Grid operators judge the ageing of composite insulators by how water beads on their sheds, using the spray method of IEC TS 62073. At present a lineman climbs with a hand sprayer while the line is switched off. They need a six-rotor aircraft with a spray hydrophobicity tester. It hovers beside an insulator on a live line, wets the upper faces of the sheds and photographs the drops.

A small maker of high-voltage test gear will build it for line crews. Two people bring it by van, make it ready at the roadside and land it on grass or gravel. Its own spray drifts back at it, and sparks may jump from the line.

The maker has an assembly room and a few machine tools. It buys from the usual firms for castings, mouldings, machined, formed and printed parts, springs, circuit boards and finishing.

| Need | Target or limit |
|---|---|
| Output | 40 a year |
| Take-off mass, water full | at most 15 kg |
| Lift at full throttle | 52 N per rotor |
| Supply | 44.4 V nominal; no battery over 100 Wh, for transport |
| Hover, water full | at least 12 min |
| Water | 0.7 litre, sprayed at 6 bar |
| Spray distance | 300 mm; wet patch at least 180 mm across |
| Rotor tips to sprayed spot, measured level | at least 450 mm |
| Photograph | whole patch in view right after spraying |
| Side views, level and below | free of the aircraft's own parts |
| Packed in the van | at most 750 mm wide, 1,600 mm long |
| Making ready | by hand, no tools |
| Landing | 1 m/s |
| One motor stops | controlled descent |
| Spray radio link lost | spraying stops |
| Spark from the line | flight control keeps working |

**Design reasoning**

### Working back from the insulator

A 40° spray cone wets 2 × 300 × tan 20° = 218 mm at the set distance. It must come from above to reach the upper faces of the sheds.

At the 15 kg limit the aircraft weighs 147 N. Six rotors at 52 N lift 312 N, 2.1 times that. If one motor stops, the opposite one must idle, and four rotors carry 37 N each.

### Main choices

| Question | Taken | Rejected, and why |
|---|---|---|
| How the spray gets there | Fixed lance | Nozzle on the body: 1.2 m from the spot, where the cone is 0.87 m wide |
| Packing | Arms fold down | Fixed arms: 1.66 m across. Detachable arms: six loose parts and power plugs |
| Energy | Six 22.2 V, 4.5 Ah packs | One 600 Wh pack: over the 100 Wh limit; each of the six holds 99.9 Wh |
| Landing gear | Two skids that lift | Fixed skids: they stay in the side views |
| Plates and tubes | Aluminium | Carbon laminate: lighter, but clinched nuts don't hold in it, and by estimate the mass limit doesn't demand it |

### Lance, tank and aim

The lance tube is 875 mm of 10 × 0.5 mm stainless. It droops 2°, and an elbow turns the spray another 50° down. The nozzle stands about 1,090 mm ahead of the hub's centre. The sprayed spot lies at 1,277 mm and the rotor discs end at 755 mm, which leaves 522 mm fore and aft.

A 0.8 mm orifice behind a swirl core passes about 0.7 l/min at 6 bar (estimate, to be tested). The tank hangs 150 mm behind the centre to offset the lance. Emptying it moves the balance by 0.75 × 150 / 14.7 = 8 mm. A rangefinder in the pump box looks 14° down at the spot, its beam 33 mm to one side.

### Arms that fold yet carry full thrust

Each arm is a 28 × 1 mm tube, with the rotor 428 mm from the fold pin. Where the tube leaves its sleeve, 52 N × 382 mm / 553 mm³ = 36 MPa.

Thrust holds the joint shut. It presses the sleeve's upper edge on the bracket's back wall, 31 mm above the pin, with 22.3 N m / 0.0314 m = 0.71 kN. The lock therefore only stops the arm from dropping. A red knob turns a flatted shaft a quarter turn in a keyhole of the sleeve. Two hub plates, 48 mm apart, take the bracket's moment as push and pull.

### Legs that lock without power

A servo turns an 18 mm crank, linked to the leg. With the leg down, the crank rests on a stop pin 5° past centre, so the servo carries no standing load. A hard landing is taken as 2.5 kN in the link (estimate, to be tested). That is 2,500 × 24.5 / 142 = 430 N at the skid, and 2,500 / 35 mm² = 71 MPa of compression in the link. Raised by 70°, leg and skid lie above the camera. The video aerials hang under the hub and end 79 mm above the camera's eye line; on the legs they would reach 20 mm below it.

### Torque on each axis

| Axis | Needs | Has |
|---|---|---|
| Rotor | 0.62 N m in hover; 1.35 at 52 N | 0.9 rated, 1.6 peak |
| Leg crank | about 1.1 N m (estimate), and 1.7 if this linkage lifted the leg 85° | 1.5 rated, 3.4 peak |
| Camera roll | 28 g tilt motor, 26 mm off axis: 0.007 N m, plus its arm | 0.03 rated |
| Camera tilt | 55 g camera, even 31 mm off axis: 0.017 N m | 0.03 rated |
| Camera pan | upright, so no weight | 0.03 rated |

Two 688 bearings carry each rotor. At full speed a blade pulls with about 1,030 N (estimate). Its 5 mm shoulder screw takes that in double shear: 1,030 / 39 = 26 MPa. The blade's nylon eye governs, with 1,030 / (5 × 4.4) = 47 MPa of pressure; its fatigue and creep must be worked out, and blades spun above full speed, before release.

### Pieces, materials and processes

| Pieces | Material | Process, and what it asks of the shape |
|---|---|---|
| Hub plates, tray | 7075-T6, 2 mm | Laser; flat, threads in clinched nuts |
| Arm brackets; sleeves | 7075-T6; 6061-T6 | Milled; open pockets |
| Arm, leg, skid and rail tubes | 6061-T6; 1 mm wall, legs 2 mm, skids 3 mm | Sawn and drilled; joints sit in the neighbours |
| Motor mounts, bays, cover, pump box, camera shells | PA12 | Powder printed; bosses and ducts built in, no mould for 40 sets |
| Motor bases and bells; shafts | 6061-T6; stainless 303 | Turned; bearing seats in one grip |
| Blades | PA6-GF30 | Injection moulded: 240 of each hand a year must match |
| Leg links, cranks | 7075-T6 | Laser; eyes reamed, holes finished afterwards |
| Box straps | 5052-H32, 2 mm | Laser and two bends |
| Tank | HDPE | Rotomoulded; its tunnel is moulded in, so the bar through it needs no seals |
| Lance fittings | Brass, stainless 303 | Turned; O-ring grooves |
| Elbow, nozzle | Acetal | Milled, turned |
| Skid caps | EPDM | Moulded |

Stators, magnet rings, controllers, packs, servos, camera, pump, valve, radios and navigation units are bought.

### Power, leads and hoses

The packs join as three pairs in series on one board between the plates. Full thrust takes 6 × 1.35 N m × 524 rad/s / 0.85 = 5 kW, or 112 A.

Each arm's harness is gripped in the bracket and at the motor. A coil in the tube pays out the 30 mm that the fold draws. A slip ring carries the camera's leads past the pan axis.

In the pump box a partition separates pump and valve from the electronics, and each side has a drain. An isolated converter feeds the sprayer with 12 V. The switch's plug fits no other header on the spray board, because swapped it would short the supply. A lead bonds the lance to the hub, so that a spark has a way past the valve and the electronics.

### Assembly and service

Arms, legs, camera and pump box are built as units. Arms and legs go on the lower plate first, then the power board, bays and upper plate. The rails, box, tank and lance follow, then the packs, and the propellers last. The avionics tray lifts off a hatch over the power board's plugs. A union nut clamps the lance once its nozzle points down.

### Check against the brief

The model that follows doesn't yet have the changes asked for in this table: the camera's new place, the legs' greater lift, the taller tank and the coated boards. All must be made before its release.

| Target | Verdict |
|---|---|
| 40 a year | Not shown: only blades, tank and skid caps need moulds, but the hours to build one aircraft must be worked out |
| 15 kg | To be weighed: 13.95 kg dry and 14.7 kg with water are estimates, and would only just fit, as would 14.8 kg with the taller tank. They allow about 1.5 kg for plates and tubes of aluminium instead of carbon laminate, and 0.5 kg for the thicker walls of legs and skids |
| 52 N per rotor | Motor torque suffices for short spells, above its rating; thrust to be tested |
| 44.4 V, 100 Wh | Met: 2 × 22.2 V; 99.9 Wh |
| 12 min hover | To be tested. Ideal power at 14.7 kg is 960 W; at a cautious 40 % efficiency that is 2.4 kW, so 80 % of 600 Wh lasts 12 min, with nothing to spare. The taller tank, when full, cuts that to 11.9 min, so the test must show an efficiency of at least 41 % |
| 0.7 litre | Missed with a lance that starts dry: about 0.75 litre to the foot of the neck, of which 0.03 stays below the outlet's holes and 64 mm² × 875 mm = 0.056 in the lance, so 0.66 can be sprayed. The tank must be 10 mm taller, to hold 10 × 9,200 mm² = 0.092 litre more, at 0.09 kg |
| 6 bar | Pump and valve are rated for it; joints to be tested |
| 300 mm, 180 mm patch | 218 mm by geometry; cone and downwash to be tested |
| 450 mm to rotor tips | Met: 522 mm fore and aft |
| Whole patch in view | Missed from the spraying position: the lance hides a strip about 40 mm wide, so the pilot must sidestep for the photograph. The camera must move sideways at its present height, so that the lance stays below its level view; how far has to be worked out, with room for the folded front arms |
| Side views | Missed: with the legs up, each skid lies only about 6° above the camera's eye line, so a wide level view shows it. The legs must lift further, by a linkage that keeps the crank within its rated torque; how far has to be worked out from the camera's widest view and the arms above. The aerials are out of the level view under the hub, at some cost in range |
| Van | Met: about 650 × 1,390 mm, lance on, within 750 × 1,600 mm |
| No tools | Met: knobs, mast collars and battery latches work by hand |
| 1 m/s landing | To be tested. With all the load on one end, the skid tube's 3 mm wall sees 430 × 234 / 597 = 169 MPa; a 1 mm wall would see 186 MPa in a level landing and bend in this one. The leg tube, at its knuckle 294 mm aside of that load, would bend too with 1 mm, so it has 2 mm, for 430 × 294 / 770 = 164 MPa. Together the thicker walls add 0.5 kg. The lance also loads the front box strap more than the rear one. On grass or gravel the nozzle stands about 245 mm clear; a skid that catches is still to be tried |
| One motor stopped | To be tested. At 15 kg the four rotors need 0.96 N m, above rated torque, so the descent must be short; heading may be lost, so the flight controller must be set to keep it level and sink clear of the line even while it turns |
| Link lost | The relays drop out; to be tested |
| Spark | To be tested; a metal lance also shortens the air gap, so the permitted line voltage must come from that test |
| Own spray drifting back | Not shown: the power board lies open between the plates, the speed controllers behind slotted lids, and the gimbal driver in a slotted housing. They need a waterproof coating, not in the model yet, and then a wetting test |

Two more weak spots are mine. The lance is slender: at 0.15 N/mm with 0.1 kg at its tip it sways at about 6 Hz. Flight must show whether the spray stays on its spot; if not, the tube must be thicker. The arm's thrust also rests on one edge of the sleeve, whose wear needs an endurance run before release; if it dents, it must get an 8° bevel to lie flat on the wall.

design.py (build123d, millimetres) builds the pieces and their assembly, and ends with product, the parts list, where each made piece names the folder of its shop programs. Its other words: bodies: what moves as one, the first standing still; joins: how the copies of a body hold; joints: a tree, each at 0 in the pose drawn; stops: copies that meet at the end of a range; loops: pins that close a linkage; followers: pushed along until they touch; springs: their two ends; cables: drawn only; order: each copy with the way it comes from, and how far; show: about six seconds of the product at work; yearly: how many are made in a year; spec: the ratings, loads, sizes and flows of such a product; drives: what moves each axis; tools: tool points with their payload; balances: it walks, flies, swims or balances. Part 1 of 5:

FILE: design.py
"""Six-rotor aircraft with a spray hydrophobicity tester for insulators on live lines."""
import math
from functools import cache

from build123d import *


# The lance points to -x.


def sin(degrees):
    return math.sin(math.radians(degrees))


def cos(degrees):
    return math.cos(math.radians(degrees))


def tan(degrees):
    return math.tan(math.radians(degrees))


def circle_of(count, radius, start=0):
    return [(radius * cos(start + 360 * k / count), radius * sin(start + 360 * k / count)) for k in range(count)]


def corners(x, y, x0=0, y0=0):
    return [(x0 + a * x, y0 + b * y) for a in (-1, 1) for b in (-1, 1)]


def turned(points, degrees):
    return [(x * cos(degrees) - y * sin(degrees), x * sin(degrees) + y * cos(degrees)) for x, y in points]


# ---------------------------------------------------------------- fasteners
PITCH = {2.5: 0.45, 3: 0.5, 4: 0.7, 5: 0.8}
M3_CLEAR, M4_CLEAR, M3_SINK = 3.4, 4.5, 6.7
CLINCH_HOLE, CLINCH_H = 4.2, 1.5  # self-clinching M3 nuts and standoffs carry the threads in the hub plates
TAP_RUN = 2  # core hole under a blind thread
LEAD_IN = 0.4  # chamfer at the mouth of each seat
PILOT, PILOT_CLEAR = 2.3, 3.2  # for 2.9 tapping screws
SMALL_PILOT, SMALL_CLEAR = 1.7, 2.5  # for 2.2 tapping screws
KEY_HOLE = 3.1  # in a tube, for the blunt tip of an M3 screw
INSERT_D, INSERT_LEN = 4, 4  # heat-set M3 insert
PRINT_PLAY = 0.3  # on the diameter of a closed bore in sintered nylon
PIN_D, BUSH_D, BUSH_LEN = 5, 7, 10  # fold and leg pivots

# ---------------------------------------------------------------- hub
ARM_ANGLES = [30 + 60 * k for k in range(6)]
BAY_ANGLES = [60 * k for k in range(6)]
PLATE_T, DECK_Z, HUB_GAP = 2, 608, 48
FLOOR_Z = DECK_Z - PLATE_T - HUB_GAP
BELLY_Z = FLOOR_Z - PLATE_T
PLATE_APOTHEM, TAB_R, TAB_HALF = 133, 166, 23
HUB_HOLE_D = 30  # cable way through the lower plate and the power board
# Under the cover, a tray with the avionics shuts a hatch over the power board's plugs and fuses: apothem and half width
HATCH, TRAY_SIZE, TRAY_SCREWS, TRAY_TOP = (50, 46), (61, 48.5), corners(40, 42), DECK_Z + PLATE_T
TRAY_SLOT = (0, 17, 36, 11)  # cable way: x, y, length, width
BOND_AT = (-48, 30)  # stud of the lance's bonding lead, under the lower plate
FLOOR_WINDOW = (108, 26, 56)  # under each bay: radius, length, width
BAY_IN, BAY_MOUTH, BAY_OUT, BAY_WALL, BAY_LIP = 93, 134, 172, 2, 51
BAY_BOSSES = [(116, -48), (116, 48)]
PACK_IN, PACK_OUT, PACK_W, PACK_Z, PACK_H, PACK_HEAD_W = 96, 202, 86, 3, 41, 95
SOCKET_PINS, SOCKET_PIN_D = [(x, y) for y in (-10, -4.5, 4.5, 10) for x in (73.5, 79, 84.5)], 2.3  # six to each blade
SIGNAL_PINS, SIGNAL_PIN_D = [(69, y) for y in (-2.5, 0, 2.5, 5)], 1  # ground, CAN high and low, and wake line
SOCKET_BLADES, SOCKET_LEAD_IN = (-6, 6), 0.7
LATCH_X, LATCH_W, LATCH_TOP, BARB, PACK_PLAY = 158, 22, 57.5, 0.8, 0.35
KEY_RIB_Z, KEY_RIB_W, KEY_RIB_H = 12, 3, 1.5  # in one wall of the bay, so that a pack can't go in upside down
BOARD_T, BOARD_APOTHEM, STANDOFF_H = 1.6, 88, 10
BOARD_Z = BELLY_Z + STANDOFF_H
BOARD_HOLES = circle_of(6, 42)
MOTOR_PLUG_R, THROTTLE_PLUG_R, CONTROLLER_PLUG, MODULE_PLUG, FEED_PLUG, PLUG_H = 72, 56, (0, 21), (0, 31), (1, 44), 8
OUTLET_R, OUTLET_ANGLES = 31, {"radio": 30, "servo 1": 150, "gimbal": 210, "sprayer": 270, "servo 2": 330}
SOCKET_IN, SOCKET_W, SOCKET_H = 67, 24, 9
COVER_R, COVER_TOP_R, COVER_WALL_H, COVER_H, COVER_WALL = 76, 42, 26, 38, 2
COVER_SCREWS, COVER_FOOT_T = corners(54, 22), 4.5
CONTROLLER_AT, CONTROLLER_SUPPLY_AT, POWER_MODULE_AT, VIDEO_RADIO_AT = (0, -12), (0, -46), (0, 40), (55, 0)
SOCKET_PITCH = 9.5
AERIAL_AT, AERIAL_ROOT = (74, 50), 2  # the video aerials hang under the hub, above the camera's eye line
INERTIAL_AT = [(36, -83), (36, 83)]
BUS_MODULE_AT = [(68, -68, 0), (-106, 24, 0), (114, 6, 90)]  # x, y, turn

# ---------------------------------------------------------------- arm folds
FOLD_R, FOLD_Z, FOLD_DROP, DIHEDRAL, FOLD = 152, 566, 20, 8, 85
FORK_IN, FORK_OUT, FORK_CORNER, ROOT_HALF = 16.5, 22.5, 4.5, 16.3
BRACKET_BACK, BRACKET_FRONT, ROOF_FRONT, ROOF_T = -21, 12, 8, 4
BRACKET_LOW, BRACKET_HIGH = FLOOR_Z - FOLD_Z, FLOOR_Z + HUB_GAP - FOLD_Z
ROOT_BACK, ROOT_FRONT, ROOT_LOW, ROOT_HIGH, ROOT_CORNER = -9, 14, -26, 13, 4
WALL_FACE = ROOT_BACK * cos(DIHEDRAL) - (ROOT_HIGH + FOLD_DROP) * sin(DIHEDRAL)  # thrust presses the sleeve on this face
LUG = -ROOT_LOW - FOLD_DROP
NOTCH_R = FOLD_R - (LUG + BRACKET_LOW * cos(FOLD - DIHEDRAL)) / sin(FOLD - DIHEDRAL)  # the folded arm rests on this edge
CHEEK_MID = (FORK_IN + FORK_OUT) / 2
BRACKET_TOP_SCREWS = [(-17, 0), (7.5, -CHEEK_MID), (7.5, CHEEK_MID)]
BRACKET_FOOT_SCREWS = [(-17, -12), (-17, 12), (7.5, -CHEEK_MID), (7.5, CHEEK_MID)]
BRACKET_THREAD, BRACKET_WAY = 7, (16, 14)  # cable way: height, bore
BRACKET_WINDOW = (-1, 19, 16)  # in each cheek: x, z, bore
SLEEVE_D, SLEEVE_END, SLEEVE_SCREW_X = 32, 46, 34
SLEEVE_WAY, SLEEVE_WAY_Z, SLEEVE_WAY_START, BUSH_RECESS, BUSH_RIM = 20, -3, -2, 18.25, 1.5  # cable way, with a rubber bush at its mouth
LOCK_D, LOCK_FOOT_D, LOCK_FLATS, KEY_SLOT, KEY_SLOT_FLOOR, KEYHOLE_D = 8, 10, 6.4, 7, 5.5, 10.1
LOCK_LOW, LOCK_HIGH, LOCK_COLLAR, LOCK_NECK, LOCK_THREAD = -13, 7, -7.2, 1.5, 6.5
# A snap ring above the bracket's roof keeps the shaft up; the upper plate only clears it
LOCK_RING, LOCK_GROOVE, LOCK_CLEAR = (7.2, 0.8), (0.05 - PLATE_T, 0.95 - PLATE_T), 10
LOCK_PROFILE = [(0, LOCK_LOW), (LOCK_FOOT_D / 2 - 0.4, LOCK_LOW), (LOCK_FOOT_D / 2, LOCK_LOW + 0.4), (LOCK_FOOT_D / 2, -PLATE_T - ROOF_T),
                (LOCK_D / 2 - 0.03, -PLATE_T - ROOF_T), (LOCK_D / 2 - 0.03, LOCK_GROOVE[0]), *[(LOCK_RING[0] / 2, z) for z in LOCK_GROOVE],
                (LOCK_D / 2 - 0.03, LOCK_GROOVE[1]), (LOCK_D / 2 - 0.03, LOCK_HIGH - 0.3), (LOCK_D / 2 - 0.33, LOCK_HIGH), (0, LOCK_HIGH)]
KNOB_L, KNOB_H, KNOB_NOSE, KNOB_HEEL, KNOB_FLOOR, KNOB_HUB = 40, 18, 11, 19, 9.5, (0.6, 2.6)
# A pin in the knob stops at both ends of a slot in the deck, where a sprung ball clicks into a hole: 0.15 N m turns it out
LOCK_TURN, DETENT_R, DETENT_HOLE, DETENT_BALL, PLUNGER_D, PLUNGER_LEN, PLUNGER_STROKE = 90, 10, 3.6, 5, 6, 7, 1.6
KNOB_PIN_D, KNOB_PIN_LEN, KNOB_PIN_Z, KNOB_SLOT = 3, 10, 0.2 - PLATE_T, 4
DETENT_Z = math.sqrt(DETENT_BALL ** 2 - DETENT_HOLE ** 2) / 2
ARM_D, TUBE_WALL, MOTOR_X = 28, 1, 428
TUBE_IN, TUBE_OUT = 17, MOTOR_X - 50
ARM_CLIP_X = 194
# Two 3.5 mm cores and the throttle lead, gripped in the bracket and at the motor: diameter and place in the grips
HARNESS, GRIP_RIM, GRIP_LEN = [(3.5, 2.3, 0), (2, 0, 3), (3.5, -2.3, 0)], 1, 8
COIL_X, COIL_R, COIL_PITCH, COIL_TURNS = 76, 9.5, 60, 4  # a retractile coil in the tube holds 100 mm, and the fold draws 30

# ---------------------------------------------------------------- motors and propellers
POD_D, POD_LOW, POD_HIGH, POD_WALL, POD_DECK = 76, -11, 10, 2.5, 4
POD_SOCKET_D, POD_SOCKET_END, POD_SCREW_X, POD_CLAMP = 33, -77, -64, (-66, -19)
POD_KEY_R = ARM_D / 2 - TUBE_WALL + 6  # the key screw ends flush with the tube's bore
LIMITER_D, LIMITER_HEAD_D, LIMITER_HEAD_T = 5, 9, 1  # steel sleeves through the nylon deck take the motor screws' preload
POD_BOSSES = [(0, -30.5), (0, 30.5)]
LENS_W, LENS_TOP = 10, 4
ESC_Z, ESC_D = -3.6, 68
MOTOR_D, BASE_D, MOTOR_FEET, MOTOR_VENTS, VENT_D = 67, 62, circle_of(4, 20, 45), circle_of(4, 22), 10
BEARING_ID, BEARING_OD, BEARING_W = 8, 16, 5  # 688
BEARING_Z = (8, 27)
# Only the upper outer ring is pressed (N7); the lower one floats (H7), and the inner rings slide on (g5) and are clamped endwise
BEARING_SEAT, BEARING_SLIDE, JOURNAL_D, BELL_SEAT = BEARING_OD - 0.01, BEARING_OD + 0.01, BEARING_ID - 0.01, BEARING_ID - 0.03
SPIGOT_D, LIP_D, BASE_TOP, STATOR_Z, COLUMN_TOP = 22, 13.5, 14, 20, 33
BASE_PROFILE = [(BEARING_OD / 2 + 0.3, BEARING_Z[0]), (SPIGOT_D / 2 - 0.4, BEARING_Z[0]), (SPIGOT_D / 2, BEARING_Z[0] + 0.4), (SPIGOT_D / 2, POD_HIGH),
                (BASE_D / 2, POD_HIGH), (BASE_D / 2, BASE_TOP), (13, BASE_TOP), (13, STATOR_Z), (SPIGOT_D / 2 - 0.03, STATOR_Z),
                (SPIGOT_D / 2 - 0.03, COLUMN_TOP - 0.5), (SPIGOT_D / 2 - 0.53, COLUMN_TOP), (LIP_D / 2, COLUMN_TOP), (LIP_D / 2, BEARING_Z[1] + BEARING_W),
                (BEARING_SEAT / 2, BEARING_Z[1] + BEARING_W), (BEARING_SEAT / 2, BEARING_Z[1]), (BEARING_SLIDE / 2, BEARING_Z[1] - 0.5),
                (BEARING_SLIDE / 2, BEARING_Z[0] + 0.3)]
BELL_LOW, BELL_SHOULDER, BELL_TOP, BELL_BORE, BELL_CEILING, MAGNET_TOP = 14.6, 36, 40, 65.4, 35, 31
BELL_PROFILE = [(BELL_BORE / 2 + 0.3, BELL_LOW), (MOTOR_D / 2, BELL_LOW), (MOTOR_D / 2, BELL_SHOULDER - 1), (MOTOR_D / 2 - 1.5, BELL_SHOULDER + 0.5),
                (15, BELL_TOP),
                (BELL_SEAT / 2, BELL_TOP), (BELL_SEAT / 2, BELL_CEILING), (30, BELL_CEILING),
                (30, MAGNET_TOP), (BELL_BORE / 2, MAGNET_TOP), (BELL_BORE / 2, BELL_LOW + 0.3)]
BELL_VENTS, BELL_VENT_D, BELL_VENT_Z = circle_of(12, MOTOR_D / 2), 3, 33  # they fling out the air that has passed the windings
SHAFT_TOP, SHAFT_THREAD = BELL_TOP + 2, 7.5
SHAFT_PROFILE = [(0, BEARING_Z[0] - 1.5), (5, BEARING_Z[0] - 1.5), (5, BEARING_Z[0]), (JOURNAL_D / 2, BEARING_Z[0]),
                 (JOURNAL_D / 2, SHAFT_TOP - 0.5), (JOURNAL_D / 2 - 0.5, SHAFT_TOP), (0, SHAFT_TOP)]
# Two spacers of one length lie between the outer and the inner rings, so the centre screw doesn't load the balls
OUTER_SPACER, INNER_SPACER, SPACER_LEN = (BEARING_OD - 0.1, 14), (10.4, BEARING_ID + 0.1), BEARING_Z[1] - BEARING_Z[0] - BEARING_W
HUB_L, HUB_W, HUB_T, HUB_BLOCK_L, HUB_BLOCK_H, HUB_CORNER, STRAP_T = 62, 18, 7, 26, 6, 2, 2.5
HUB_SCREWS, HUB_PILOT = [(-8.5, 0), (0, 0), (8.5, 0)], (8.1, 2.3)
BLADE_X, BLADE_PIN_D, ROOT_T, EYE_R, NYLON_T = 22, 5, 4.4, 8, 1
# The shoulder of the blade's screw is let into the hub and passes the strap, so it takes the pull of 1030 N in double shear
BLADE_SHOULDER, BLADE_SEAT, BLADE_THREAD, BLADE_THREAD_LEN = 11, 2.4, 4, 4.5
BLADE_Z = BELL_TOP + HUB_T + NYLON_T + ROOT_T / 2
_corner = (BLADE_X - HUB_BLOCK_L / 2 + HUB_CORNER, HUB_W / 2 - HUB_CORNER)
BLADE_SWING = 180 - math.degrees(math.atan2(_corner[1], _corner[0]) + math.asin((EYE_R + HUB_CORNER) / math.hypot(*_corner)))
# 21 x 7 inch blade: span from the pivot, leading edge, trailing edge, thickness at the edges and in the middle, angle, camber
# A rotor lifts 24 N at 3400 rpm and 52 N at 5000 rpm, where it takes 1.35 N m; its blades are weighed and paired within 0.05 g
CAMBER, BLADE_STEPS = 0.05, (0, 0.12, 0.3, 0.5, 0.75, 1)
BLADE_WIDEST = (64, 17, -38, 0.9, 4.1, 17, CAMBER)
BLADE_SHANK = [(14, EYE_R, -EYE_R, ROOT_T, ROOT_T, 0, 0), (30, 10.5, -16, 2.6, 4.3, 9, 0.025), (47, 15, -30, 1.3, 4.2, 15, 0.045), BLADE_WIDEST]
BLADE_WING = [BLADE_WIDEST, (124, 16, -28, 0.9, 3.3, 11, CAMBER), (184, 12.5, -19.5, 0.9, 2.4, 8, CAMBER), (244.5, 6, -12, 0.9, 1.5, 6, CAMBER)]
ROTOR_HEADINGS = [38, 135, 178, 148, 15, 12]

# ---------------------------------------------------------------- antenna masts
MAST_R, MAST_ANGLES, MAST_FOLD_TURNS = 98, [30, 150, 270], [45, -45, -45]
MAST_PIVOT_Z, MAST_FORK, MAST_TONGUE, MAST_EYE, MAST_FOOT_T = 18, (2.5, 5.5), 4.55, 4, 4.5
MAST_D, MAST_BORE, MAST_ROD_Z, MAST_DISH_Z = 5, 5.1, 11, 154  # from the pivot
MAST_DISC = (8, 3.2, 0.4)  # a disc spring on the tongue keeps the folded mast from flapping
# A knurled collar screws down on the shoulders of the fork and locks the mast upright; four turns free it
MAST_SHOULDER, MAST_NECK, MAST_THREAD, MAST_THREAD_TOP, MAST_SOCKET_TOP = 6, 9, 10, 18, 23
COLLAR_D, COLLAR_LEN, COLLAR_TURNS = 13, 12, 4
MAST_HINGE_PROFILE = [(0, -MAST_EYE), (MAST_THREAD / 2, -MAST_EYE), (MAST_THREAD / 2, MAST_THREAD_TOP), (3.8, MAST_SOCKET_TOP),
                      (MAST_BORE / 2 + LEAD_IN, MAST_SOCKET_TOP), (MAST_BORE / 2, MAST_SOCKET_TOP - LEAD_IN), (MAST_BORE / 2, MAST_ROD_Z), (0, MAST_ROD_Z)]
COLLAR_PROFILE = [(MAST_THREAD / 2, 0), (COLLAR_D / 2, 0), (COLLAR_D / 2, COLLAR_LEN - 0.7), (COLLAR_D / 2 - 0.7, COLLAR_LEN), (MAST_THREAD / 2, COLLAR_LEN)]
MAST_SCREWS = [(0, -11), (0, 11)]
PLUG_ASIDE, PLUG_LEN, PLUG_TOP = 5.6, 32, -85  # from the disc
PUCK_D, DISH_H, PUCK_H, PUCK_SCREWS = 66, 4, 12, [(0, -22), (0, 22)]

# ---------------------------------------------------------------- landing gear
SKID_Y, SKID_Z, SKID_D, SKID_LEN, SPLAY = 255, 17, 20, 548, 17
SKID_WALL, LEG_WALL = 3, 2  # they bear a hard landing on one end of a skid
CAP_LEN, CAP_END_D, CAP_FLOOR = 32, 28, 6
LEG_D, LEG_PIVOT_Z, LEG_LIFT = 25, 481, 70
LEG_PIVOT_Y = SKID_Y - (LEG_PIVOT_Z - SKID_Z) * tan(SPLAY)
LEG_REACH = (LEG_PIVOT_Z - SKID_Z) / cos(SPLAY)
KNUCKLE_HALF, KNUCKLE_NECK, KNUCKLE_END, KNUCKLE_D, KNUCKLE_SCREW_Z = 7, -10, -48, 29.6, -36
KNUCKLE_LUG, LUG_X, LUG_HALF = (21, -16), (-KNUCKLE_D / 2, -3), 6
LEG_TOP, LEG_FOOT = -13, 12 - LEG_REACH
TEE_L, TEE_D, TEE_H, TEE_SOCKET_D = 62, 27, 52, 32
TEE_BOLT_Z, TEE_BOLT_HALF, TEE_BOLT_HOLE = 38, 16.75, 4.2  # the leg is bonded in the tee's closed socket, and bolted through
RING_Z, RING_LUG, RING_PIN_D, RING_PIN_LEN = -210, 21, 2, 10
RAIL_Y, RAIL_Z, RAIL_D, RAIL_LEN = 77.5, 500, 12, 264
# The retract cheeks, from the leg's pivot: outboard and up
BASE_T, BASE_HALF, BASE_SPAN, BASE_NOTCH = 3, 25, (-57, 28), -12  # each retract unit has a base, screwed to the hub from below
BASE_SCREWS = [(side * x, u) for x, u in ((CHEEK_MID, -52), (9, -22)) for side in (-1, 1)]
CHEEK_T, CHEEK_TOP = FORK_OUT - FORK_IN, BELLY_Z - BASE_T - LEG_PIVOT_Z
CHEEK_OUTLINE = [(-47, CHEEK_TOP), (-47, 10), (-7, -9), (8, -9), (44, 18), (44, 59), (BASE_SPAN[1], CHEEK_TOP)]
CHEEK_SCREWS, CHEEK_THREAD, CHEEK_RAIL = (-41, -3), 8, (RAIL_Y - LEG_PIVOT_Y, RAIL_Z - LEG_PIVOT_Z)
CHEEK_WINDOWS = [(-31, 47, 20), (-6, 22, 20), (0, 49, 14)]  # place and bore
CRANK_AT, CRANK_R, PAST_CENTRE, CRANK_HALF, SPRING_AT = (21, 49), 18, 5, 5, (37, 24)
CRANK_X, CRANK_T, CRANK_HUB_D, CRANK_SHAFT_D, CROSS_PIN_D = -15, 12, 20, 12, 2.5
LINK_T, LINK_EYE_D, LINK_W, LINK_PIN_D, LINK_THREAD = 5, 11, 7, 6, 5  # the link bears 2.5 kN in a landing at 1 m/s
LINK_SHOULDER, LINK_SEAT, LINK_THREAD_LEN = 11, 5.8, 6  # the screws' shoulders are let into crank and knuckle, so no thread is bent
# A bronze bush in each cheek takes that load; the servo's flats only turn a socket in the end of the crank shaft
CRANK_BUSH_ID, CRANK_BUSH_OD = 10, 14
CRANK_JOURNAL_D, CRANK_SHAFT_END, CRANK_SHOULDER = CRANK_BUSH_ID - 0.04, FORK_OUT - 0.5, FORK_IN - 0.05
_half = [(CRANK_SHAFT_D / 2 - 0.01, CRANK_SHOULDER - 0.3), (CRANK_SHAFT_D / 2 - 0.31, CRANK_SHOULDER), (CRANK_JOURNAL_D / 2, CRANK_SHOULDER),
         (CRANK_JOURNAL_D / 2, CRANK_SHAFT_END - 0.4), (CRANK_JOURNAL_D / 2 - 0.4, CRANK_SHAFT_END), (0, CRANK_SHAFT_END)]
CRANK_SHAFT_PROFILE = _half + [(r, -z) for r, z in reversed(_half)]
OUTPUT_D, OUTPUT_FLATS, OUTPUT_TOP, SERVO_STAND = 7, 5, 17, 12
DRIVE_SOCKET, DRIVE_DEPTH, DRIVE_CORNER = (OUTPUT_D + 0.2, OUTPUT_FLATS + 0.06), 5, 1.3
SERVO_AT = (CRANK_AT[0] - 10, CRANK_AT[1])
SERVO_SCREWS = corners(24, 5, *SERVO_AT)  # standard servo, ears 48 x 10
LUG_AT = turned([KNUCKLE_LUG], SPLAY)[0]
CRANK_ANGLE = math.degrees(math.atan2(LUG_AT[1] - CRANK_AT[1], LUG_AT[0] - CRANK_AT[0])) + PAST_CENTRE
CRANK_PIN = (CRANK_AT[0] + CRANK_R * cos(CRANK_ANGLE), CRANK_AT[1] + CRANK_R * sin(CRANK_ANGLE))
LINK_LEN = math.dist(CRANK_PIN, LUG_AT)
LINK_ANGLE = math.degrees(math.atan2(LUG_AT[1] - CRANK_PIN[1], LUG_AT[0] - CRANK_PIN[0]))
STOP_D, STOP_LEN, STOP_SEAT = 6, 18, 5.97
STOP_AT = tuple(c + v for c, v in zip(CRANK_AT, turned([(CRANK_R - 1, CRANK_HALF + STOP_D / 2)], CRANK_ANGLE)[0]))
_raised = [v - c for v, c in zip(turned([LUG_AT], LEG_LIFT)[0], CRANK_AT)]
_reach = math.hypot(*_raised)
# The crank swings inboard, and so lifts the leg with about 1.1 N m at most, even without the spring
CRANK_TRAVEL = CRANK_ANGLE - math.degrees(math.atan2(_raised[1], _raised[0]) - math.acos((_reach ** 2 + CRANK_R ** 2 - LINK_LEN ** 2) / (2 * _reach * CRANK_R)))
SPRING_X, SPRING_D, SPRING_WIRE, SPRING_FREE = 9, 5, 0.8, 154  # it pulls with 5 to 18 N
POST_NECK_D = 2.5  # the spring's hooks are 3.4 inside

# ---------------------------------------------------------------- payload hangers
POST_X, POST_Y = turned([(FOLD_R + BRACKET_FOOT_SCREWS[0][0], BRACKET_FOOT_SCREWS[0][1])], ARM_ANGLES[0])[0]
POST_T, POST_RING_D, POST_PAD = 12, 19, 4
CLAMP_L, CLAMP_D, CLAMP_EAR, CLAMP_SLIT, CLAMP_LEG, CLAMP_DROP = 18, 20, (7, 15), 2.5, 5, 41
CLAMP_SCREW_Y, CLAMP_HOLES = 11, (-21, -34)
STRAP_X, STRAP_W, SHEET_T, STRAP_HALF, STRAP_START, STRAP_SCREWS = (-62, 52), 15, 2, 58, 14, (-30, 30)
BOX_X, BOX_L, BOX_W, BOX_Z, BOX_H, LID_H, BOX_WALL = -4, 192, 120, 270, 82, 17, 3
BOX_TOP = BOX_Z + BOX_H
GASKET_T, GASKET_GAP, LID_STOP_D = 3, 2, 6  # foam, squeezed until the lid meets its four stops
BOX_RIM = BOX_H - LID_H - GASKET_GAP
STRAP_LEAN = math.degrees(math.atan((RAIL_Y - STRAP_HALF) / (RAIL_Z - BOX_TOP)))
STRAP_RISE = math.hypot(RAIL_Y - STRAP_HALF, RAIL_Z - BOX_TOP)
HANGER_X, TANK_X, TANK_Z, TIE_Z = 106, 150, 342, 381
HANGER_W, HANGER_T, HANGER_PAD, HANGER_EYE = 7, 3, 14, 11

# ---------------------------------------------------------------- water
TANK_L, TANK_W, TANK_BODY_H, TANK_H, TANK_TOP, TANK_CORNER, TANK_WALL = 98, 108, 68, 100, (56, 74), 16, 3
NECK_D, NECK_PITCH, NECK_THREAD, NECK_TOP = 40, 2, 16.5, 120  # M40 x 2
OUTLET_AT, HOSE_D, HOSE_BORE = (8, -4), 8, 5
TANK_CAP_D, TANK_CAP_H, TANK_CAP_DEPTH = 48, 22, 17
TANK_CAP_PROFILE = [(NECK_D / 2 + 0.5, 0), (TANK_CAP_D / 2, 0), (TANK_CAP_D / 2, TANK_CAP_H - 1.5), (TANK_CAP_D / 2 - 1.5, TANK_CAP_H),
                    (5, TANK_CAP_H), (5, TANK_CAP_H - 3),
                    (0.75, TANK_CAP_H - 3), (0.75, TANK_CAP_DEPTH), (NECK_D / 2 + 0.5, TANK_CAP_DEPTH), (NECK_D / 2 + 0.5, TANK_CAP_DEPTH - 5),
                    (NECK_D / 2, TANK_CAP_DEPTH - 5), (NECK_D / 2, 0.5)]
CAP_FLUTES, FLUTE_D, FLUTE_LOW = circle_of(16, TANK_CAP_D / 2 + 2), 6, 5  # a grip for wet fingers
SEAL_T, SEAL_GAP, LINER_T, LINER_GAP = 1.5, 1.25, 2, 1.4  # the outlet's rubber seal and the cap's foam liner, free and squeezed
# The tank hangs on a bar through a dry, moulded tunnel. The spacers' flatted heads lie in pockets at its mouths, and the nuts clamp
# hangers and spacers on the bar's shoulders, so the tank can't swing
TUNNEL_D, TUNNEL_WAIST, TANK_KEY_D, TANK_KEY_FLATS, TANK_KEY_LEN, TANK_KEY_PLAY = 11, 8, 20, 12, 6, 0.3
TIE_D, TIE_HALF, TIE_STUD, SPACER_FLOOR = 6, RAIL_Y - HANGER_T, 11.2, 4
TIE_SHOULDER = TIE_HALF - SPACER_FLOOR
_end = [(TIE_D / 2, TIE_SHOULDER - 0.3), (TIE_D / 2 - 0.2, TIE_SHOULDER), (1.5, TIE_SHOULDER), (1.5, TIE_SHOULDER + 1.5), (2, TIE_SHOULDER + 1.5),
        (2, TIE_SHOULDER + TIE_STUD - 0.5), (1.5, TIE_SHOULDER + TIE_STUD), (0, TIE_SHOULDER + TIE_STUD)]
TIE_PROFILE = _end + [(r, -z) for r, z in reversed(_end)]
TANK_SPACER_D, TANK_SPACER_BORE, TANK_SPACER_EYE, TANK_SPACER_LEN = 10, TIE_D + 0.1, 4.1, TIE_HALF - TANK_W / 2 + TANK_KEY_LEN
TANK_SPACER_PROFILE = [(TANK_SPACER_BORE / 2, 0), (TANK_KEY_D / 2 - LEAD_IN, 0), (TANK_KEY_D / 2, LEAD_IN), (TANK_KEY_D / 2, TANK_KEY_LEN),
                       (TANK_SPACER_D / 2, TANK_KEY_LEN), (TANK_SPACER_D / 2, TANK_SPACER_LEN), (TANK_SPACER_EYE / 2, TANK_SPACER_LEN),
                       (TANK_SPACER_EYE / 2, TANK_SPACER_LEN - SPACER_FLOOR), (TANK_SPACER_BORE / 2, TANK_SPACER_LEN - SPACER_FLOOR)]
# Inside the box, from the middle of its underside
BOX_SCREWS = corners(BOX_L / 2 - 6, BOX_W / 2 - 6)
PARTITION_Y, BOSS_Z = 13, 11
PUMP_AT, PUMP_FEET, PUMP_AXIS_Z = (4, -20), [(0, -24), (0, 24)], 24
PUMP_INLET, PUMP_OUTLET = (62, 16, 12), (38, 14, 51)  # roots of the barbs on the pump
SPRAY_BOARD_AT, SPRAY_BOARD, SPRAY_BOARD_HOLES = (0, 35.5), (92, 39), corners(42, 15.5)
CONVERTER_AT, LASER_AT, LASER_EYES, LASER_SCREWS = (69, 31), (33, 33), (-8, 8), (-9.5, 9.5)
# A wedge inside the front wall aims the rangefinder down at the spray spot, 300 mm from the nozzle
LASER_DROOP, LASER_WEDGE, LASER_WEDGE_T = 14, (34, 28), 5
SPRAY_PLUGS = {"supply": (40, 0), "switch": (-30, -13.5), "pump": (-20, -14.5), "valve": (-10, -14.5), "radio": (-29, 14),
               "rangefinder": (-40, -2.5)}
SWITCH_AT, GLANDS = (-2, -42), [(-41, 24), (78, 24)]  # for the radio's lead and for the supply
GLAND_THREAD, GLAND_CABLE, GLAND_STUB, GLAND_H = 12, 4, 8, 22  # M12 x 1.5, closed on round cables
DRAINS = [(-60, -45), (-60, 45)]  # one on each side of the partition
SUPPLY_PLUG_AT, SUPPLY_PLUG_LEN = (92, -40, 425), 24
LANCE_Z, LANCE_DROOP, PAD_OUT, PAD_T = 304, 2, 2, 9
LANCE_D, LANCE_WALL, LANCE_LEN, WATER_BORE = 10, 0.5, 875, 5
WATER_THREAD, NOZZLE_THREAD, SEAL_BORE = 10, 8, 10.7  # M10 x 1 and M8 x 1
SEAL_LAND, SEAL_DEPTH, SEAL_LEAD, SEAL_GLAND, ELBOW_SEAL_BORE = 1.3, 3.5, 1, 1.2, 8.7  # for O-rings of 1.5 mm cord
SEAL_Z = (SEAL_LAND + SEAL_DEPTH) / 2


def seal_seat(bore, mouth, way):
    """The half section of an O-ring's bore, from its 30 degree lead-in inward."""
    return [(bore / 2 + SEAL_LEAD * tan(30), mouth), (bore / 2, mouth + way * SEAL_LEAD), (bore / 2, mouth + way * SEAL_DEPTH)]


def seal_neck(bore, shoulder, way):
    """The half section of a stub that enters such a bore, from its shoulder to the end of the O-ring's groove."""
    land, root = bore / 2 - 0.05, bore / 2 - SEAL_GLAND
    return [(land, shoulder), (land, shoulder + way * SEAL_LAND), (root, shoulder + way * SEAL_LAND), (root, shoulder + way * SEAL_DEPTH)]


HOLDER_D, HOLDER_T, HOLDER_BOSS, HOLDER_TOP, HOLDER_SCREW_R = 35, 5, 11, 20, 13.5
HOLDER_SCREWS, HOLDER_PILOTS = circle_of(3, HOLDER_SCREW_R), circle_of(12, HOLDER_SCREW_R)  # screwed home in the valve, it finds holes
# The lance turns in the holder until its nozzle points down, and a union nut M15 x 1 clamps its collar there
SWIVEL_THREAD, TAIL_SPIGOT, TAIL_COLLAR, TAIL_D = 15, 6, (13.8, 2.5), 12
SWIVEL_AF, SWIVEL_LOW, SWIVEL_TOP, SWIVEL_TAPPED = 18, -6.5, 5.5, 0.5
HOLDER_PROFILE = [(WATER_BORE / 2, -PAD_T - 10), (WATER_THREAD / 2 - 0.7, -PAD_T - 10), (WATER_THREAD / 2, -PAD_T - 9.3),
                  (WATER_THREAD / 2, -PAD_T - SEAL_DEPTH), *reversed(seal_neck(SEAL_BORE, -PAD_T, -1)),
                  (6, -PAD_T), (6, 0), (HOLDER_D / 2, 0), (HOLDER_D / 2, HOLDER_T), (10, HOLDER_T), (10, HOLDER_BOSS - 0.5), (9.5, HOLDER_BOSS),
                  (SWIVEL_THREAD / 2 - 0.8, HOLDER_BOSS), (SWIVEL_THREAD / 2 - 0.8, HOLDER_BOSS + 2), (SWIVEL_THREAD / 2, HOLDER_BOSS + 2),
                  (SWIVEL_THREAD / 2, HOLDER_TOP - 0.6), (SWIVEL_THREAD / 2 - 0.6, HOLDER_TOP), *seal_seat(SEAL_BORE, HOLDER_TOP, -1)[:2],
                  (SEAL_BORE / 2, HOLDER_TOP - TAIL_SPIGOT - 0.5), (WATER_BORE / 2, HOLDER_TOP - TAIL_SPIGOT - 0.5)]
UNION_AF, UNION_HEX, UNION_SOCKET, UNION_STUB = 14, 15, 11, 10
_socket = [(LANCE_D / 2 + 0.05, UNION_HEX), (LANCE_D / 2 + 0.05, UNION_HEX - UNION_SOCKET), (WATER_BORE / 2, UNION_HEX - UNION_SOCKET)]
TAIL_PROFILE = [(WATER_BORE / 2, -TAIL_SPIGOT), (SEAL_BORE / 2 - 0.55, -TAIL_SPIGOT), (SEAL_BORE / 2 - 0.05, 0.5 - TAIL_SPIGOT),
                (SEAL_BORE / 2 - 0.05, -SEAL_DEPTH), *reversed(seal_neck(SEAL_BORE, 0, -1)), (TAIL_COLLAR[0] / 2, 0), (TAIL_COLLAR[0] / 2, TAIL_COLLAR[1]),
                (TAIL_D / 2, TAIL_COLLAR[1]), (TAIL_D / 2, UNION_HEX), *_socket]
SWIVEL_PROFILE = [(SWIVEL_THREAD / 2, SWIVEL_LOW), (SWIVEL_AF / 2, SWIVEL_LOW), (SWIVEL_AF / 2 + 1.5, SWIVEL_LOW + 0.9), (SWIVEL_AF / 2 + 1.5, SWIVEL_TOP - 0.9),
                  (SWIVEL_AF / 2, SWIVEL_TOP), (TAIL_D / 2 + 0.05, SWIVEL_TOP), (TAIL_D / 2 + 0.05, TAIL_COLLAR[1]), (SWIVEL_THREAD / 2 - 0.5, TAIL_COLLAR[1]),
                  (SWIVEL_THREAD / 2 - 0.5, SWIVEL_TAPPED), (SWIVEL_THREAD / 2, SWIVEL_TAPPED)]
UNION_PROFILE = [(WATER_BORE / 2, -UNION_STUB), (WATER_THREAD / 2 - 0.7, -UNION_STUB), (WATER_THREAD / 2, 0.7 - UNION_STUB), (WATER_THREAD / 2, -SEAL_DEPTH),
                 *reversed(seal_neck(SEAL_BORE, 0, -1)), (7, 0), (8.2, 0.7), (8.2, UNION_HEX - 0.7), (7, UNION_HEX), *_socket]
BARREL_LEN, BARREL_STUB, BARREL_STEP, BARREL_TAPPED, BARREL_CORE = 49, 18.5, 42, UNION_STUB + 1.5, UNION_STUB + 3.5
BARREL_PROFILE = [(6.5, 0), (6.5, 12), (7.5, 12), (7.5, 18), (5.5, 18), (5.5, 21), (7.5, 21), (7.5, 28), (4.5, 28), (4.5, 33), (6, 33), (6, BARREL_LEN),
                  *seal_neck(ELBOW_SEAL_BORE, BARREL_LEN, 1), (NOZZLE_THREAD / 2, BARREL_LEN + SEAL_DEPTH),
                  (NOZZLE_THREAD / 2, BARREL_LEN + BARREL_STUB - 0.7), (NOZZLE_THREAD / 2 - 0.7, BARREL_LEN + BARREL_STUB),
                  (2, BARREL_LEN + BARREL_STUB), *[(r, BARREL_STEP - r * tan(31)) for r in (2, WATER_BORE / 2)], (WATER_BORE / 2, BARREL_CORE),
                  (4.5, BARREL_CORE), (4.5, BARREL_TAPPED), (WATER_THREAD / 2, BARREL_TAPPED), (WATER_THREAD / 2, SEAL_DEPTH),
                  *reversed(seal_seat(SEAL_BORE, 0, 1))]
ELBOW_D, ELBOW_CORNER, ELBOW_LEG, ELBOW_BEND, ELBOW_R, ELBOW_THREAD = 13, 6, 22, 50, 10.5, BARREL_STUB + 1.5
# Two tangent slots spin the water before the orifice: a cone of about 40 degrees, and 0.7 l/min at 0.6 MPa
NOZZLE_LEN, NOZZLE_BORE, NOZZLE_FLOOR, ORIFICE = 6, 4, 4.5, 0.8
CORE_LEN, CORE_FLATS, CORE_KNURL, CORE_BORE, CORE_PORT, SWIRL_SLOT, SWIRL_DEPTH = 10, 3, 5.5, 2, (7, 1.5), 1, 0.8
CORE_PROFILE = [(CORE_BORE / 2, 0), (NOZZLE_BORE / 2 + 0.02, 0), (NOZZLE_BORE / 2 + 0.02, CORE_LEN), (0, CORE_LEN), (0, CORE_PORT[0]),
                (CORE_BORE / 2, CORE_PORT[0])]
NOZZLE_PROFILE = [(NOZZLE_BORE / 2, -BARREL_STUB), (NOZZLE_THREAD / 2 - 0.7, -BARREL_STUB), (NOZZLE_THREAD / 2, 0.7 - BARREL_STUB),
                  (NOZZLE_THREAD / 2, -SEAL_DEPTH), *reversed(seal_neck(ELBOW_SEAL_BORE, 0, -1)), (6.5, 0), (6.5, 3.5),
                  (4, NOZZLE_LEN), (ORIFICE / 2, NOZZLE_LEN), (ORIFICE / 2, NOZZLE_FLOOR), (NOZZLE_BORE / 2, NOZZLE_FLOOR)]

# ---------------------------------------------------------------- gimbal, from the middle of the ball
BALL_X, BALL_Z, BALL_R, SHELL_WALL, BALL_FACE = -182, 383, 31, 2, -25
SHELL_SCREWS = [(-8, -20), (-8, 20)]  # x, z
BALL_VENTS, VENT_W = [(-11, 9), (-8, 11), (-5, 13)], 1.6  # slits in the top of each half: x, and how far out they run
GIMBAL_MOTOR_D, GIMBAL_HALF, GIMBAL_WAY, GIMBAL_SCREWS = 28, 8, 7, [(0, -9), (0, 9)]
TILT_Y, ROLL_X, PAN_Z = 26, 48, 59  # where each rotor meets its stator
GIMBAL_ARM_T, GIMBAL_ARM_W = 6, 16
FLEX_WAY, FLEX_GROOVE = [(0, 0, 46), (28.5, 0, 46), (63, 0, 19.5), (63, 0, 0)], 3  # an open groove inside the pan arm
SLIP_RING_D, SLIP_RING_LEN, QUILL_D = 12.5, 28, 5.8  # it carries all that lies beyond the pan axis
HOUSING_FLOOR, DRIVER_X, PAN_LEAD_X = PAN_Z + GIMBAL_HALF + 3, 8, 12.3
HOUSING_VENTS, HOUSING_VENT_Z = (-4, 0, 4), (74, 86)  # three slits on each side cool the driver
HOUSING_INLET = (81, 6)  # height and bore of the leads' hole
HOUSING_D, DAMPER_PLATE_Z, DAMPER_H, DAMPER_NECK = 35, 113, 16, 7
DAMPERS, HOUSING_EARS = corners(28, 29), [(0, -21), (0, 21)]
CARRIER_T, CARRIER_W, CARRIER_BACK, CARRIER_WEB, CARRIER_FRONT = 2.5, 76, -58, -118, -221  # from the middle of the hub
CARRIER_Z = BALL_Z + DAMPER_PLATE_Z + SHEET_T + DAMPER_H
CARRIER_SCREWS = corners(9, 24, -75)
CARRIER_WINDOW_D, CARRIER_CORNER = 36, 9


# ================================================================ features
ADD, CUT = Mode.ADD, Mode.SUBTRACT
MIDDLE = [(0, 0)]
ON_FOOT = (Align.CENTER, Align.CENTER, Align.MIN)


def boss(d, z0, z1, at=MIDDLE, mode=ADD):
    with Locations(*[(x, y, min(z0, z1)) for x, y in at]):
        Cylinder(d / 2, abs(z1 - z0), align=ON_FOOT, mode=mode)


def hole(d, z0, z1, at=MIDDLE):
    boss(d, z0, z1, at, CUT)


def cross_boss(d, start, end, mode=ADD):
    way = Vector(end) - Vector(start)
    with Locations(Plane(start, z_dir=way).location):
        Cylinder(d / 2, way.length, align=ON_FOOT, mode=mode)


def cross_hole(d, start, end):
    cross_boss(d, start, end, CUT)


def lead_in(d, mouth, way, size=LEAD_IN):
    with Locations(Plane(mouth, z_dir=way).location):
        Cone(d / 2 + size, d / 2 - 0.1, size + 0.1, align=ON_FOOT, mode=CUT)


def seat(d, start, end, both=False):
    """A bore that takes a pin, bush or tube, with a lead-in at its start or at both ends."""
    way = Vector(end) - Vector(start)
    cross_hole(d, start, end)
    lead_in(d, start, way)
    if both:
        lead_in(d, end, -way)


def tapped_hole(d, mouth, way, depth):
    mouth, way = Vector(mouth), Vector(way)
    cross_hole(d, mouth, mouth + way * depth)
    cross_hole(d - PITCH[d], mouth, mouth + way * (depth + TAP_RUN))


def pad(x, y, z, corner=0, mode=ADD):
    """A block between two values on each axis, its upright edges rounded."""
    with BuildSketch(Plane.XY.offset(min(z))) as plan:
        with Locations((sum(x) / 2, sum(y) / 2)):
            if corner:
                RectangleRounded(abs(x[1] - x[0]), abs(y[1] - y[0]), corner)
            else:
                Rectangle(abs(x[1] - x[0]), abs(y[1] - y[0]))
    extrude(plan.sketch, abs(z[1] - z[0]), mode=mode)


def pocket(x, y, z, corner=0):
    pad(x, y, z, corner, CUT)


def across(width, middle=0):
    return middle - width / 2, middle + width / 2


def spun(profile, mode=ADD):
    """A half section of (radius, z), revolved."""
    with BuildSketch(Plane.XZ) as section:
        Polygon(*profile, align=None)
    revolve(section.sketch, Axis.Z, mode=mode)


def seal_hole(bore):
    """An O-ring's bore with its lead-in, down from z = 0."""
    hole(bore, -SEAL_DEPTH, 0)
    Cone(bore / 2, bore / 2 + SEAL_LEAD * tan(30), SEAL_LEAD, align=(Align.CENTER, Align.CENTER, Align.MAX), mode=CUT)


def ring(outside, inside, length):
    with BuildPart() as p:
        boss(outside, 0, length)
        hole(inside, 0, length)
    return p.part


def clamp_ears(tube_d, z, screw_z):
    """Two ears and a slit on the -y side of an upright ring, for a tapping screw along x."""
    y = -tube_d / 2 - 5.5
    pad((-5, 8), (y - 4, -tube_d / 2), z, 1.5)
    seat(tube_d + 0.1, (0, 0, z[1]), (0, 0, z[0]))
    pocket(across(1.5), (y - 5, 0), (z[0] - 0.01, z[1] + 0.01))
    cross_hole(PILOT_CLEAR, (-5, y, screw_z), (0, y, screw_z))
    cross_hole(PILOT, (0, y, screw_z), (8, y, screw_z))


def ear_screw(tube_d, z):
    return Pos(-5, -tube_d / 2 - 5.5, z) * Rot(0, -90, 0)


# ================================================================ hub
def at_arms(points):
    return [p for a in ARM_ANGLES for p in turned([(FOLD_R + x, y) for x, y in points], a)]


def at_bays(points):
    return [p for a in BAY_ANGLES for p in turned(points, a)]


def mast_frame(k):
    return Rot(0, 0, MAST_ANGLES[k]) * Pos(MAST_R, 0, DECK_Z) * Rot(0, 0, MAST_FOLD_TURNS[k])


MAST_HOLES = [tuple((mast_frame(k) * Pos(x, y)).position)[:2] for k in range(3) for x, y in MAST_SCREWS]
CHEEK_HOLES = [(x, u) for x in across(2 * CHEEK_MID) for u in CHEEK_SCREWS]
DECK_NUTS = COVER_SCREWS + MAST_HOLES + TRAY_SCREWS
DETENT_HOLES = at_arms([(DETENT_R, 0), *turned([(DETENT_R, 0)], LOCK_TURN)])
FLOOR_NUTS = [(x, side * (LEG_PIVOT_Y + u)) for side in (1, -1) for x, u in BASE_SCREWS] + CARRIER_SCREWS + [BOND_AT]


def hub_outline():
    with BuildSketch() as outline:
        RegularPolygon(PLATE_APOTHEM, 6, major_radius=False, rotation=30)
        with PolarLocations(TAB_R - 20, 6, ARM_ANGLES[0]):
            RectangleRounded(40, 2 * TAB_HALF, 3)
    return outline.sketch


def hatch_outline(apothem, half):
    with BuildSketch() as outline:
        RegularPolygon(apothem, 6, major_radius=False, rotation=30)
        Rectangle(2 * half, 3 * apothem, mode=Mode.INTERSECT)
        fillet(outline.vertices(), 8)
    return outline.sketch


def knob_slot():
    """The quarter circle in which the knob's pin runs."""
    with BuildSketch() as slot:
        Circle(DETENT_R + KNOB_SLOT / 2)
        Circle(DETENT_R - KNOB_SLOT / 2, mode=CUT)
        with Locations((KNOB_PIN_D / 2, KNOB_PIN_D / 2)):
            Rectangle(2 * DETENT_R, 2 * DETENT_R, align=Align.MAX, mode=Mode.INTERSECT)
    return slot.sketch


def make_upper_plate():
    slot = knob_slot()
    with BuildPart() as p:
        extrude(hub_outline(), PLATE_T)
        extrude(hatch_outline(*HATCH), PLATE_T, mode=CUT)
        with BuildSketch():
            with PolarLocations(FOLD_R, 6, ARM_ANGLES[0]):
                add(slot)
        extrude(amount=PLATE_T, mode=CUT)
        hole(LOCK_CLEAR, 0, PLATE_T, at_arms(MIDDLE))
        hole(DETENT_HOLE, 0, PLATE_T, DETENT_HOLES)
        hole(M3_CLEAR, 0, PLATE_T, at_arms(BRACKET_TOP_SCREWS) + at_bays(BAY_BOSSES))
        hole(CLINCH_HOLE, 0, PLATE_T, DECK_NUTS)
    return p.part


def make_avionics_tray():
    with BuildPart() as p:
        extrude(hatch_outline(*TRAY_SIZE), PLATE_T)
        with BuildSketch():
            with Locations(TRAY_SLOT[:2]):
                SlotOverall(*TRAY_SLOT[2:])
        extrude(amount=PLATE_T, mode=CUT)
        hole(M3_CLEAR, 0, PLATE_T, TRAY_SCREWS)
    return p.part

def make_lower_plate():
    with BuildPart() as p:
        extrude(hub_outline(), PLATE_T)
        with BuildSketch():
            with PolarLocations(NOTCH_R + 15, 6, ARM_ANGLES[0]):
                Rectangle(30, 2 * FORK_IN + 0.2)
            with PolarLocations(FLOOR_WINDOW[0], 6):
                RectangleRounded(*FLOOR_WINDOW[1:], 6)
            Circle(HUB_HOLE_D / 2)
        extrude(amount=PLATE_T, mode=CUT)
        hole(M3_CLEAR, 0, PLATE_T, at_arms(BRACKET_FOOT_SCREWS) + at_bays(BAY_BOSSES))
        hole(CLINCH_HOLE, 0, PLATE_T, BOARD_HOLES + FLOOR_NUTS)
    return p.part


def edge_grommet(length, width):
    """Lines a round or oval opening in a hub plate."""
    with BuildPart() as p:
        for grow, z0, z1, mode in ((0, 0, PLATE_T, ADD), (3, -1.2, 0, ADD), (3, PLATE_T, PLATE_T + 1.2, ADD), (-2.4, -1.2, PLATE_T + 1.2, CUT)):
            with BuildSketch(Plane.XY.offset(z0)):
                if length > width:
                    SlotOverall(length + grow, width + grow)
                else:
                    Circle((width + grow) / 2)
            extrude(amount=z1 - z0, mode=mode)
    return p.part


def make_battery_bay():
    half, roof = PACK_W / 2 + PACK_PLAY, PACK_Z + PACK_H + PACK_PLAY
    with BuildPart() as p:
        pad((BAY_IN, BAY_MOUTH), across(2 * (half + BAY_WALL)), (0, HUB_GAP))
        pad((BAY_MOUTH, BAY_OUT), across(PACK_HEAD_W), (0, BAY_LIP))
        chamfer(p.edges().filter_by(Axis.X).group_by(Axis.Z)[-1], 2)
        boss(7, 0, HUB_GAP, BAY_BOSSES)
        boss(3, -PLATE_T, 0, BAY_BOSSES)
        pocket((PACK_IN, BAY_OUT), across(2 * half), (PACK_Z, roof))
        chamfer(p.faces().sort_by(Axis.X)[-1].inner_wires()[0].edges(), 0.8)
        pocket((PACK_IN + 3, BAY_MOUTH - 4), across(2 * half - 3), (0, HUB_GAP), 2)
        pocket((BAY_MOUTH + 4, BAY_OUT - 4), across(2 * half - 16), (0, PACK_Z), 4)
        pocket((BAY_IN, PACK_IN + 4), across(SOCKET_W + 1), (0, BOARD_Z + BOARD_T + SOCKET_H + 0.5 - FLOOR_Z))
        hole(PILOT, HUB_GAP - 10, HUB_GAP, BAY_BOSSES)
        pad((BAY_MOUTH, BAY_OUT - 1), (half - KEY_RIB_H, half), across(KEY_RIB_W, KEY_RIB_Z))
        for side in (-1, 1):
            pocket((BAY_IN, BAY_IN + 7), (side * (half - 2.5), side * (half + BAY_WALL)), (HUB_GAP - CLINCH_H - 0.5, HUB_GAP))
        # Ribbed top, with the latch between two slits; a fingertip lifts it by its lip
        for x in ((BAY_MOUTH + 2, BAY_MOUTH + 18), (BAY_MOUTH + 20, BAY_OUT - 2)):
            for y in (-36, -22, 22, 36):
                pocket(x, across(12, y), (roof + 1.6, BAY_LIP))
        pocket((BAY_MOUTH + 2, LATCH_X - 8), across(LATCH_W + 2), (roof + 2, BAY_LIP))
        for y in across(LATCH_W + 1):
            pocket((BAY_MOUTH + 2, LATCH_X + 5), across(1, y), (roof - 1, BAY_LIP))
        pocket((LATCH_X + 4, LATCH_X + 5), across(LATCH_W + 2), (roof - 1, BAY_LIP))
        pocket((LATCH_X + 4, BAY_OUT), across(LATCH_W + 2), (roof + 1.6, BAY_LIP))
        pad((LATCH_X + 1, LATCH_X + 4), across(LATCH_W), (BAY_LIP, LATCH_TOP))
        pad((LATCH_X + 4, LATCH_X + 10), across(LATCH_W), (LATCH_TOP - 1.8, LATCH_TOP))
        with BuildSketch(Plane.XZ):
            Polygon((LATCH_X, roof), (LATCH_X, roof - PACK_PLAY - BARB), (LATCH_X + 0.6, roof - PACK_PLAY - BARB), (LATCH_X + 4, roof), align=None)
        extrude(amount=LATCH_W / 2 - 2, both=True)
    return p.part


def make_battery():
    top, socket_z = PACK_Z + PACK_H, BOARD_Z + BOARD_T - FLOOR_Z
    with BuildPart() as p:
        pad((BAY_OUT + 0.3, PACK_OUT), across(PACK_HEAD_W), (1, top + 3))
        chamfer(p.edges().filter_by(Axis.Y).group_by(Axis.X)[-1], 7, 4)
        fillet(p.edges().filter_by(Axis.X), 2.5)
        pad((PACK_IN, BAY_OUT + 0.3), across(PACK_W), (PACK_Z, top))
        pocket((LATCH_X - PACK_PLAY, LATCH_X + 5), across(LATCH_W), (top - 1.2, top))
        pocket((PACK_IN, BAY_OUT), (PACK_W / 2 - KEY_RIB_H, PACK_W / 2), across(KEY_RIB_W + 3 * PACK_PLAY, KEY_RIB_Z))
        for y in SOCKET_BLADES:
            pocket((PACK_IN, PACK_IN + 8), across(2.2, y), (socket_z + 0.8, socket_z + SOCKET_H - 0.8))
        for y, z in corners(1.5, 1.5, 0, socket_z + SOCKET_H / 2):
            seat(1.2, (PACK_IN, y, z), (PACK_IN + 6, y, z))
        # Charge lamps and button
        for y in (-28, -19, -10, -1):
            pocket((PACK_OUT - 1, PACK_OUT), across(2, y), (19, 29))
        cross_hole(17, (PACK_OUT - 1, 23, 24), (PACK_OUT, 23, 24))
        cross_boss(13, (PACK_OUT - 1, 23, 24), (PACK_OUT, 23, 24))
    return p.part


def make_battery_socket():
    with BuildPart() as p:
        pad((SOCKET_IN, PACK_IN), across(SOCKET_W), (0, SOCKET_H), 1)
        for y in SOCKET_BLADES:
            pad((PACK_IN, PACK_IN + 7), across(2, y), (1, SOCKET_H - 1))
        chamfer(p.edges().group_by(Axis.X)[-1], SOCKET_LEAD_IN)
        for y, z in corners(1.5, 1.5, 0, SOCKET_H / 2):
            cross_boss(1, (PACK_IN, y, z), (PACK_IN + 5, y, z))
        boss(SOCKET_PIN_D - 0.3, -BOARD_T - 1, 0, SOCKET_PINS)
        boss(SIGNAL_PIN_D - 0.3, -BOARD_T - 1, 0, SIGNAL_PINS)
    return p.part


def make_power_board():
    # Between the plates, with a socket for each pack
    with BuildPart() as p:
        with BuildSketch():
            RegularPolygon(BOARD_APOTHEM, 6, major_radius=False, rotation=30)
        extrude(amount=BOARD_T)
        hole(HUB_HOLE_D, 0, BOARD_T)
        hole(3.2, 0, BOARD_T, BOARD_HOLES)
        hole(SOCKET_PIN_D, 0, BOARD_T, at_bays(SOCKET_PINS))
        hole(SIGNAL_PIN_D, 0, BOARD_T, at_bays(SIGNAL_PINS))
    return p.part


def hexagon(radius, z):
    with BuildSketch(Plane.XY.offset(z)) as plan:
        RegularPolygon(radius, 6, rotation=30)
    return plan.sketch


def make_top_cover():
    inset = COVER_WALL / cos(30)
    with BuildPart() as p:
        loft([hexagon(COVER_R, 0), hexagon(COVER_R - 1, COVER_WALL_H), hexagon(COVER_TOP_R, COVER_H)], ruled=True)
        loft([hexagon(COVER_R - inset, 0), hexagon(COVER_R - 1 - inset, COVER_WALL_H - 1.5), hexagon(COVER_TOP_R - 1, COVER_H - COVER_WALL - 0.5)],
             ruled=True, mode=CUT)
        extrude(hexagon(COVER_TOP_R - 4, COVER_H - 0.8), 1, mode=CUT)
        boss(9.6, 0, COVER_WALL_H, COVER_SCREWS)
        boss(9.6, COVER_WALL_H, COVER_WALL_H + 1.5, COVER_SCREWS)
        hole(6.4, COVER_FOOT_T, COVER_H, COVER_SCREWS)
        hole(M3_CLEAR, 0, COVER_FOOT_T, COVER_SCREWS)
        # A cable notch in each side, and the window of the status lamp
        with BuildSketch():
            with PolarLocations(COVER_R * cos(30), 6):
                Rectangle(8, 10)
        extrude(amount=5, mode=CUT)
        with BuildSketch(Plane.XY.offset(9)):
            with PolarLocations(COVER_R * cos(30), 1, 240):
                Rectangle(8, 11)
        extrude(amount=10, mode=CUT)
    return p.part


def make_status_lamp():
    face = COVER_R * cos(30)
    with BuildPart() as p:
        pad((face - 8, face + 0.1), across(10.9), (9.05, 18.95))
        pad((face + 0.1, face + 1.5), across(13), (8, 20))
        pocket((face - 3, face + 1.5), across(7.5), (11, 13.6))
    return p.part


def make_aerial_foot():
    """Bonded under the lower plate; z = 0 is the face that meets it."""
    with BuildPart() as p:
        pad(across(30), across(20), (-3, 0), 3)
        pad(across(10), across(20), (-20, 0), 2)
        pocket(across(5.1), across(16.1), (-20, -AERIAL_ROOT))
    return p.part


def make_video_aerial():
    with BuildPart() as p:
        pad(across(5), (-92, 0), across(16))
        fillet(p.edges().filter_by(Axis.X).group_by(Axis.Y)[0], 5)
    return p.part


def cased_unit(length, width, height, plugs=0):
    """A bought box of electronics, with a row of keyed sockets in each end."""
    with BuildPart() as p:
        pad(across(length), across(width), (0, height), 2.5)
        chamfer(p.edges().group_by(Axis.Z)[-1], 1)
        for k in range(plugs):
            for end in (-1, 1):
                pocket((end * (length / 2 - 4), end * length / 2), across(7, SOCKET_PITCH * (k - (plugs - 1) / 2)), across(4.5, height / 2))
    return p.part
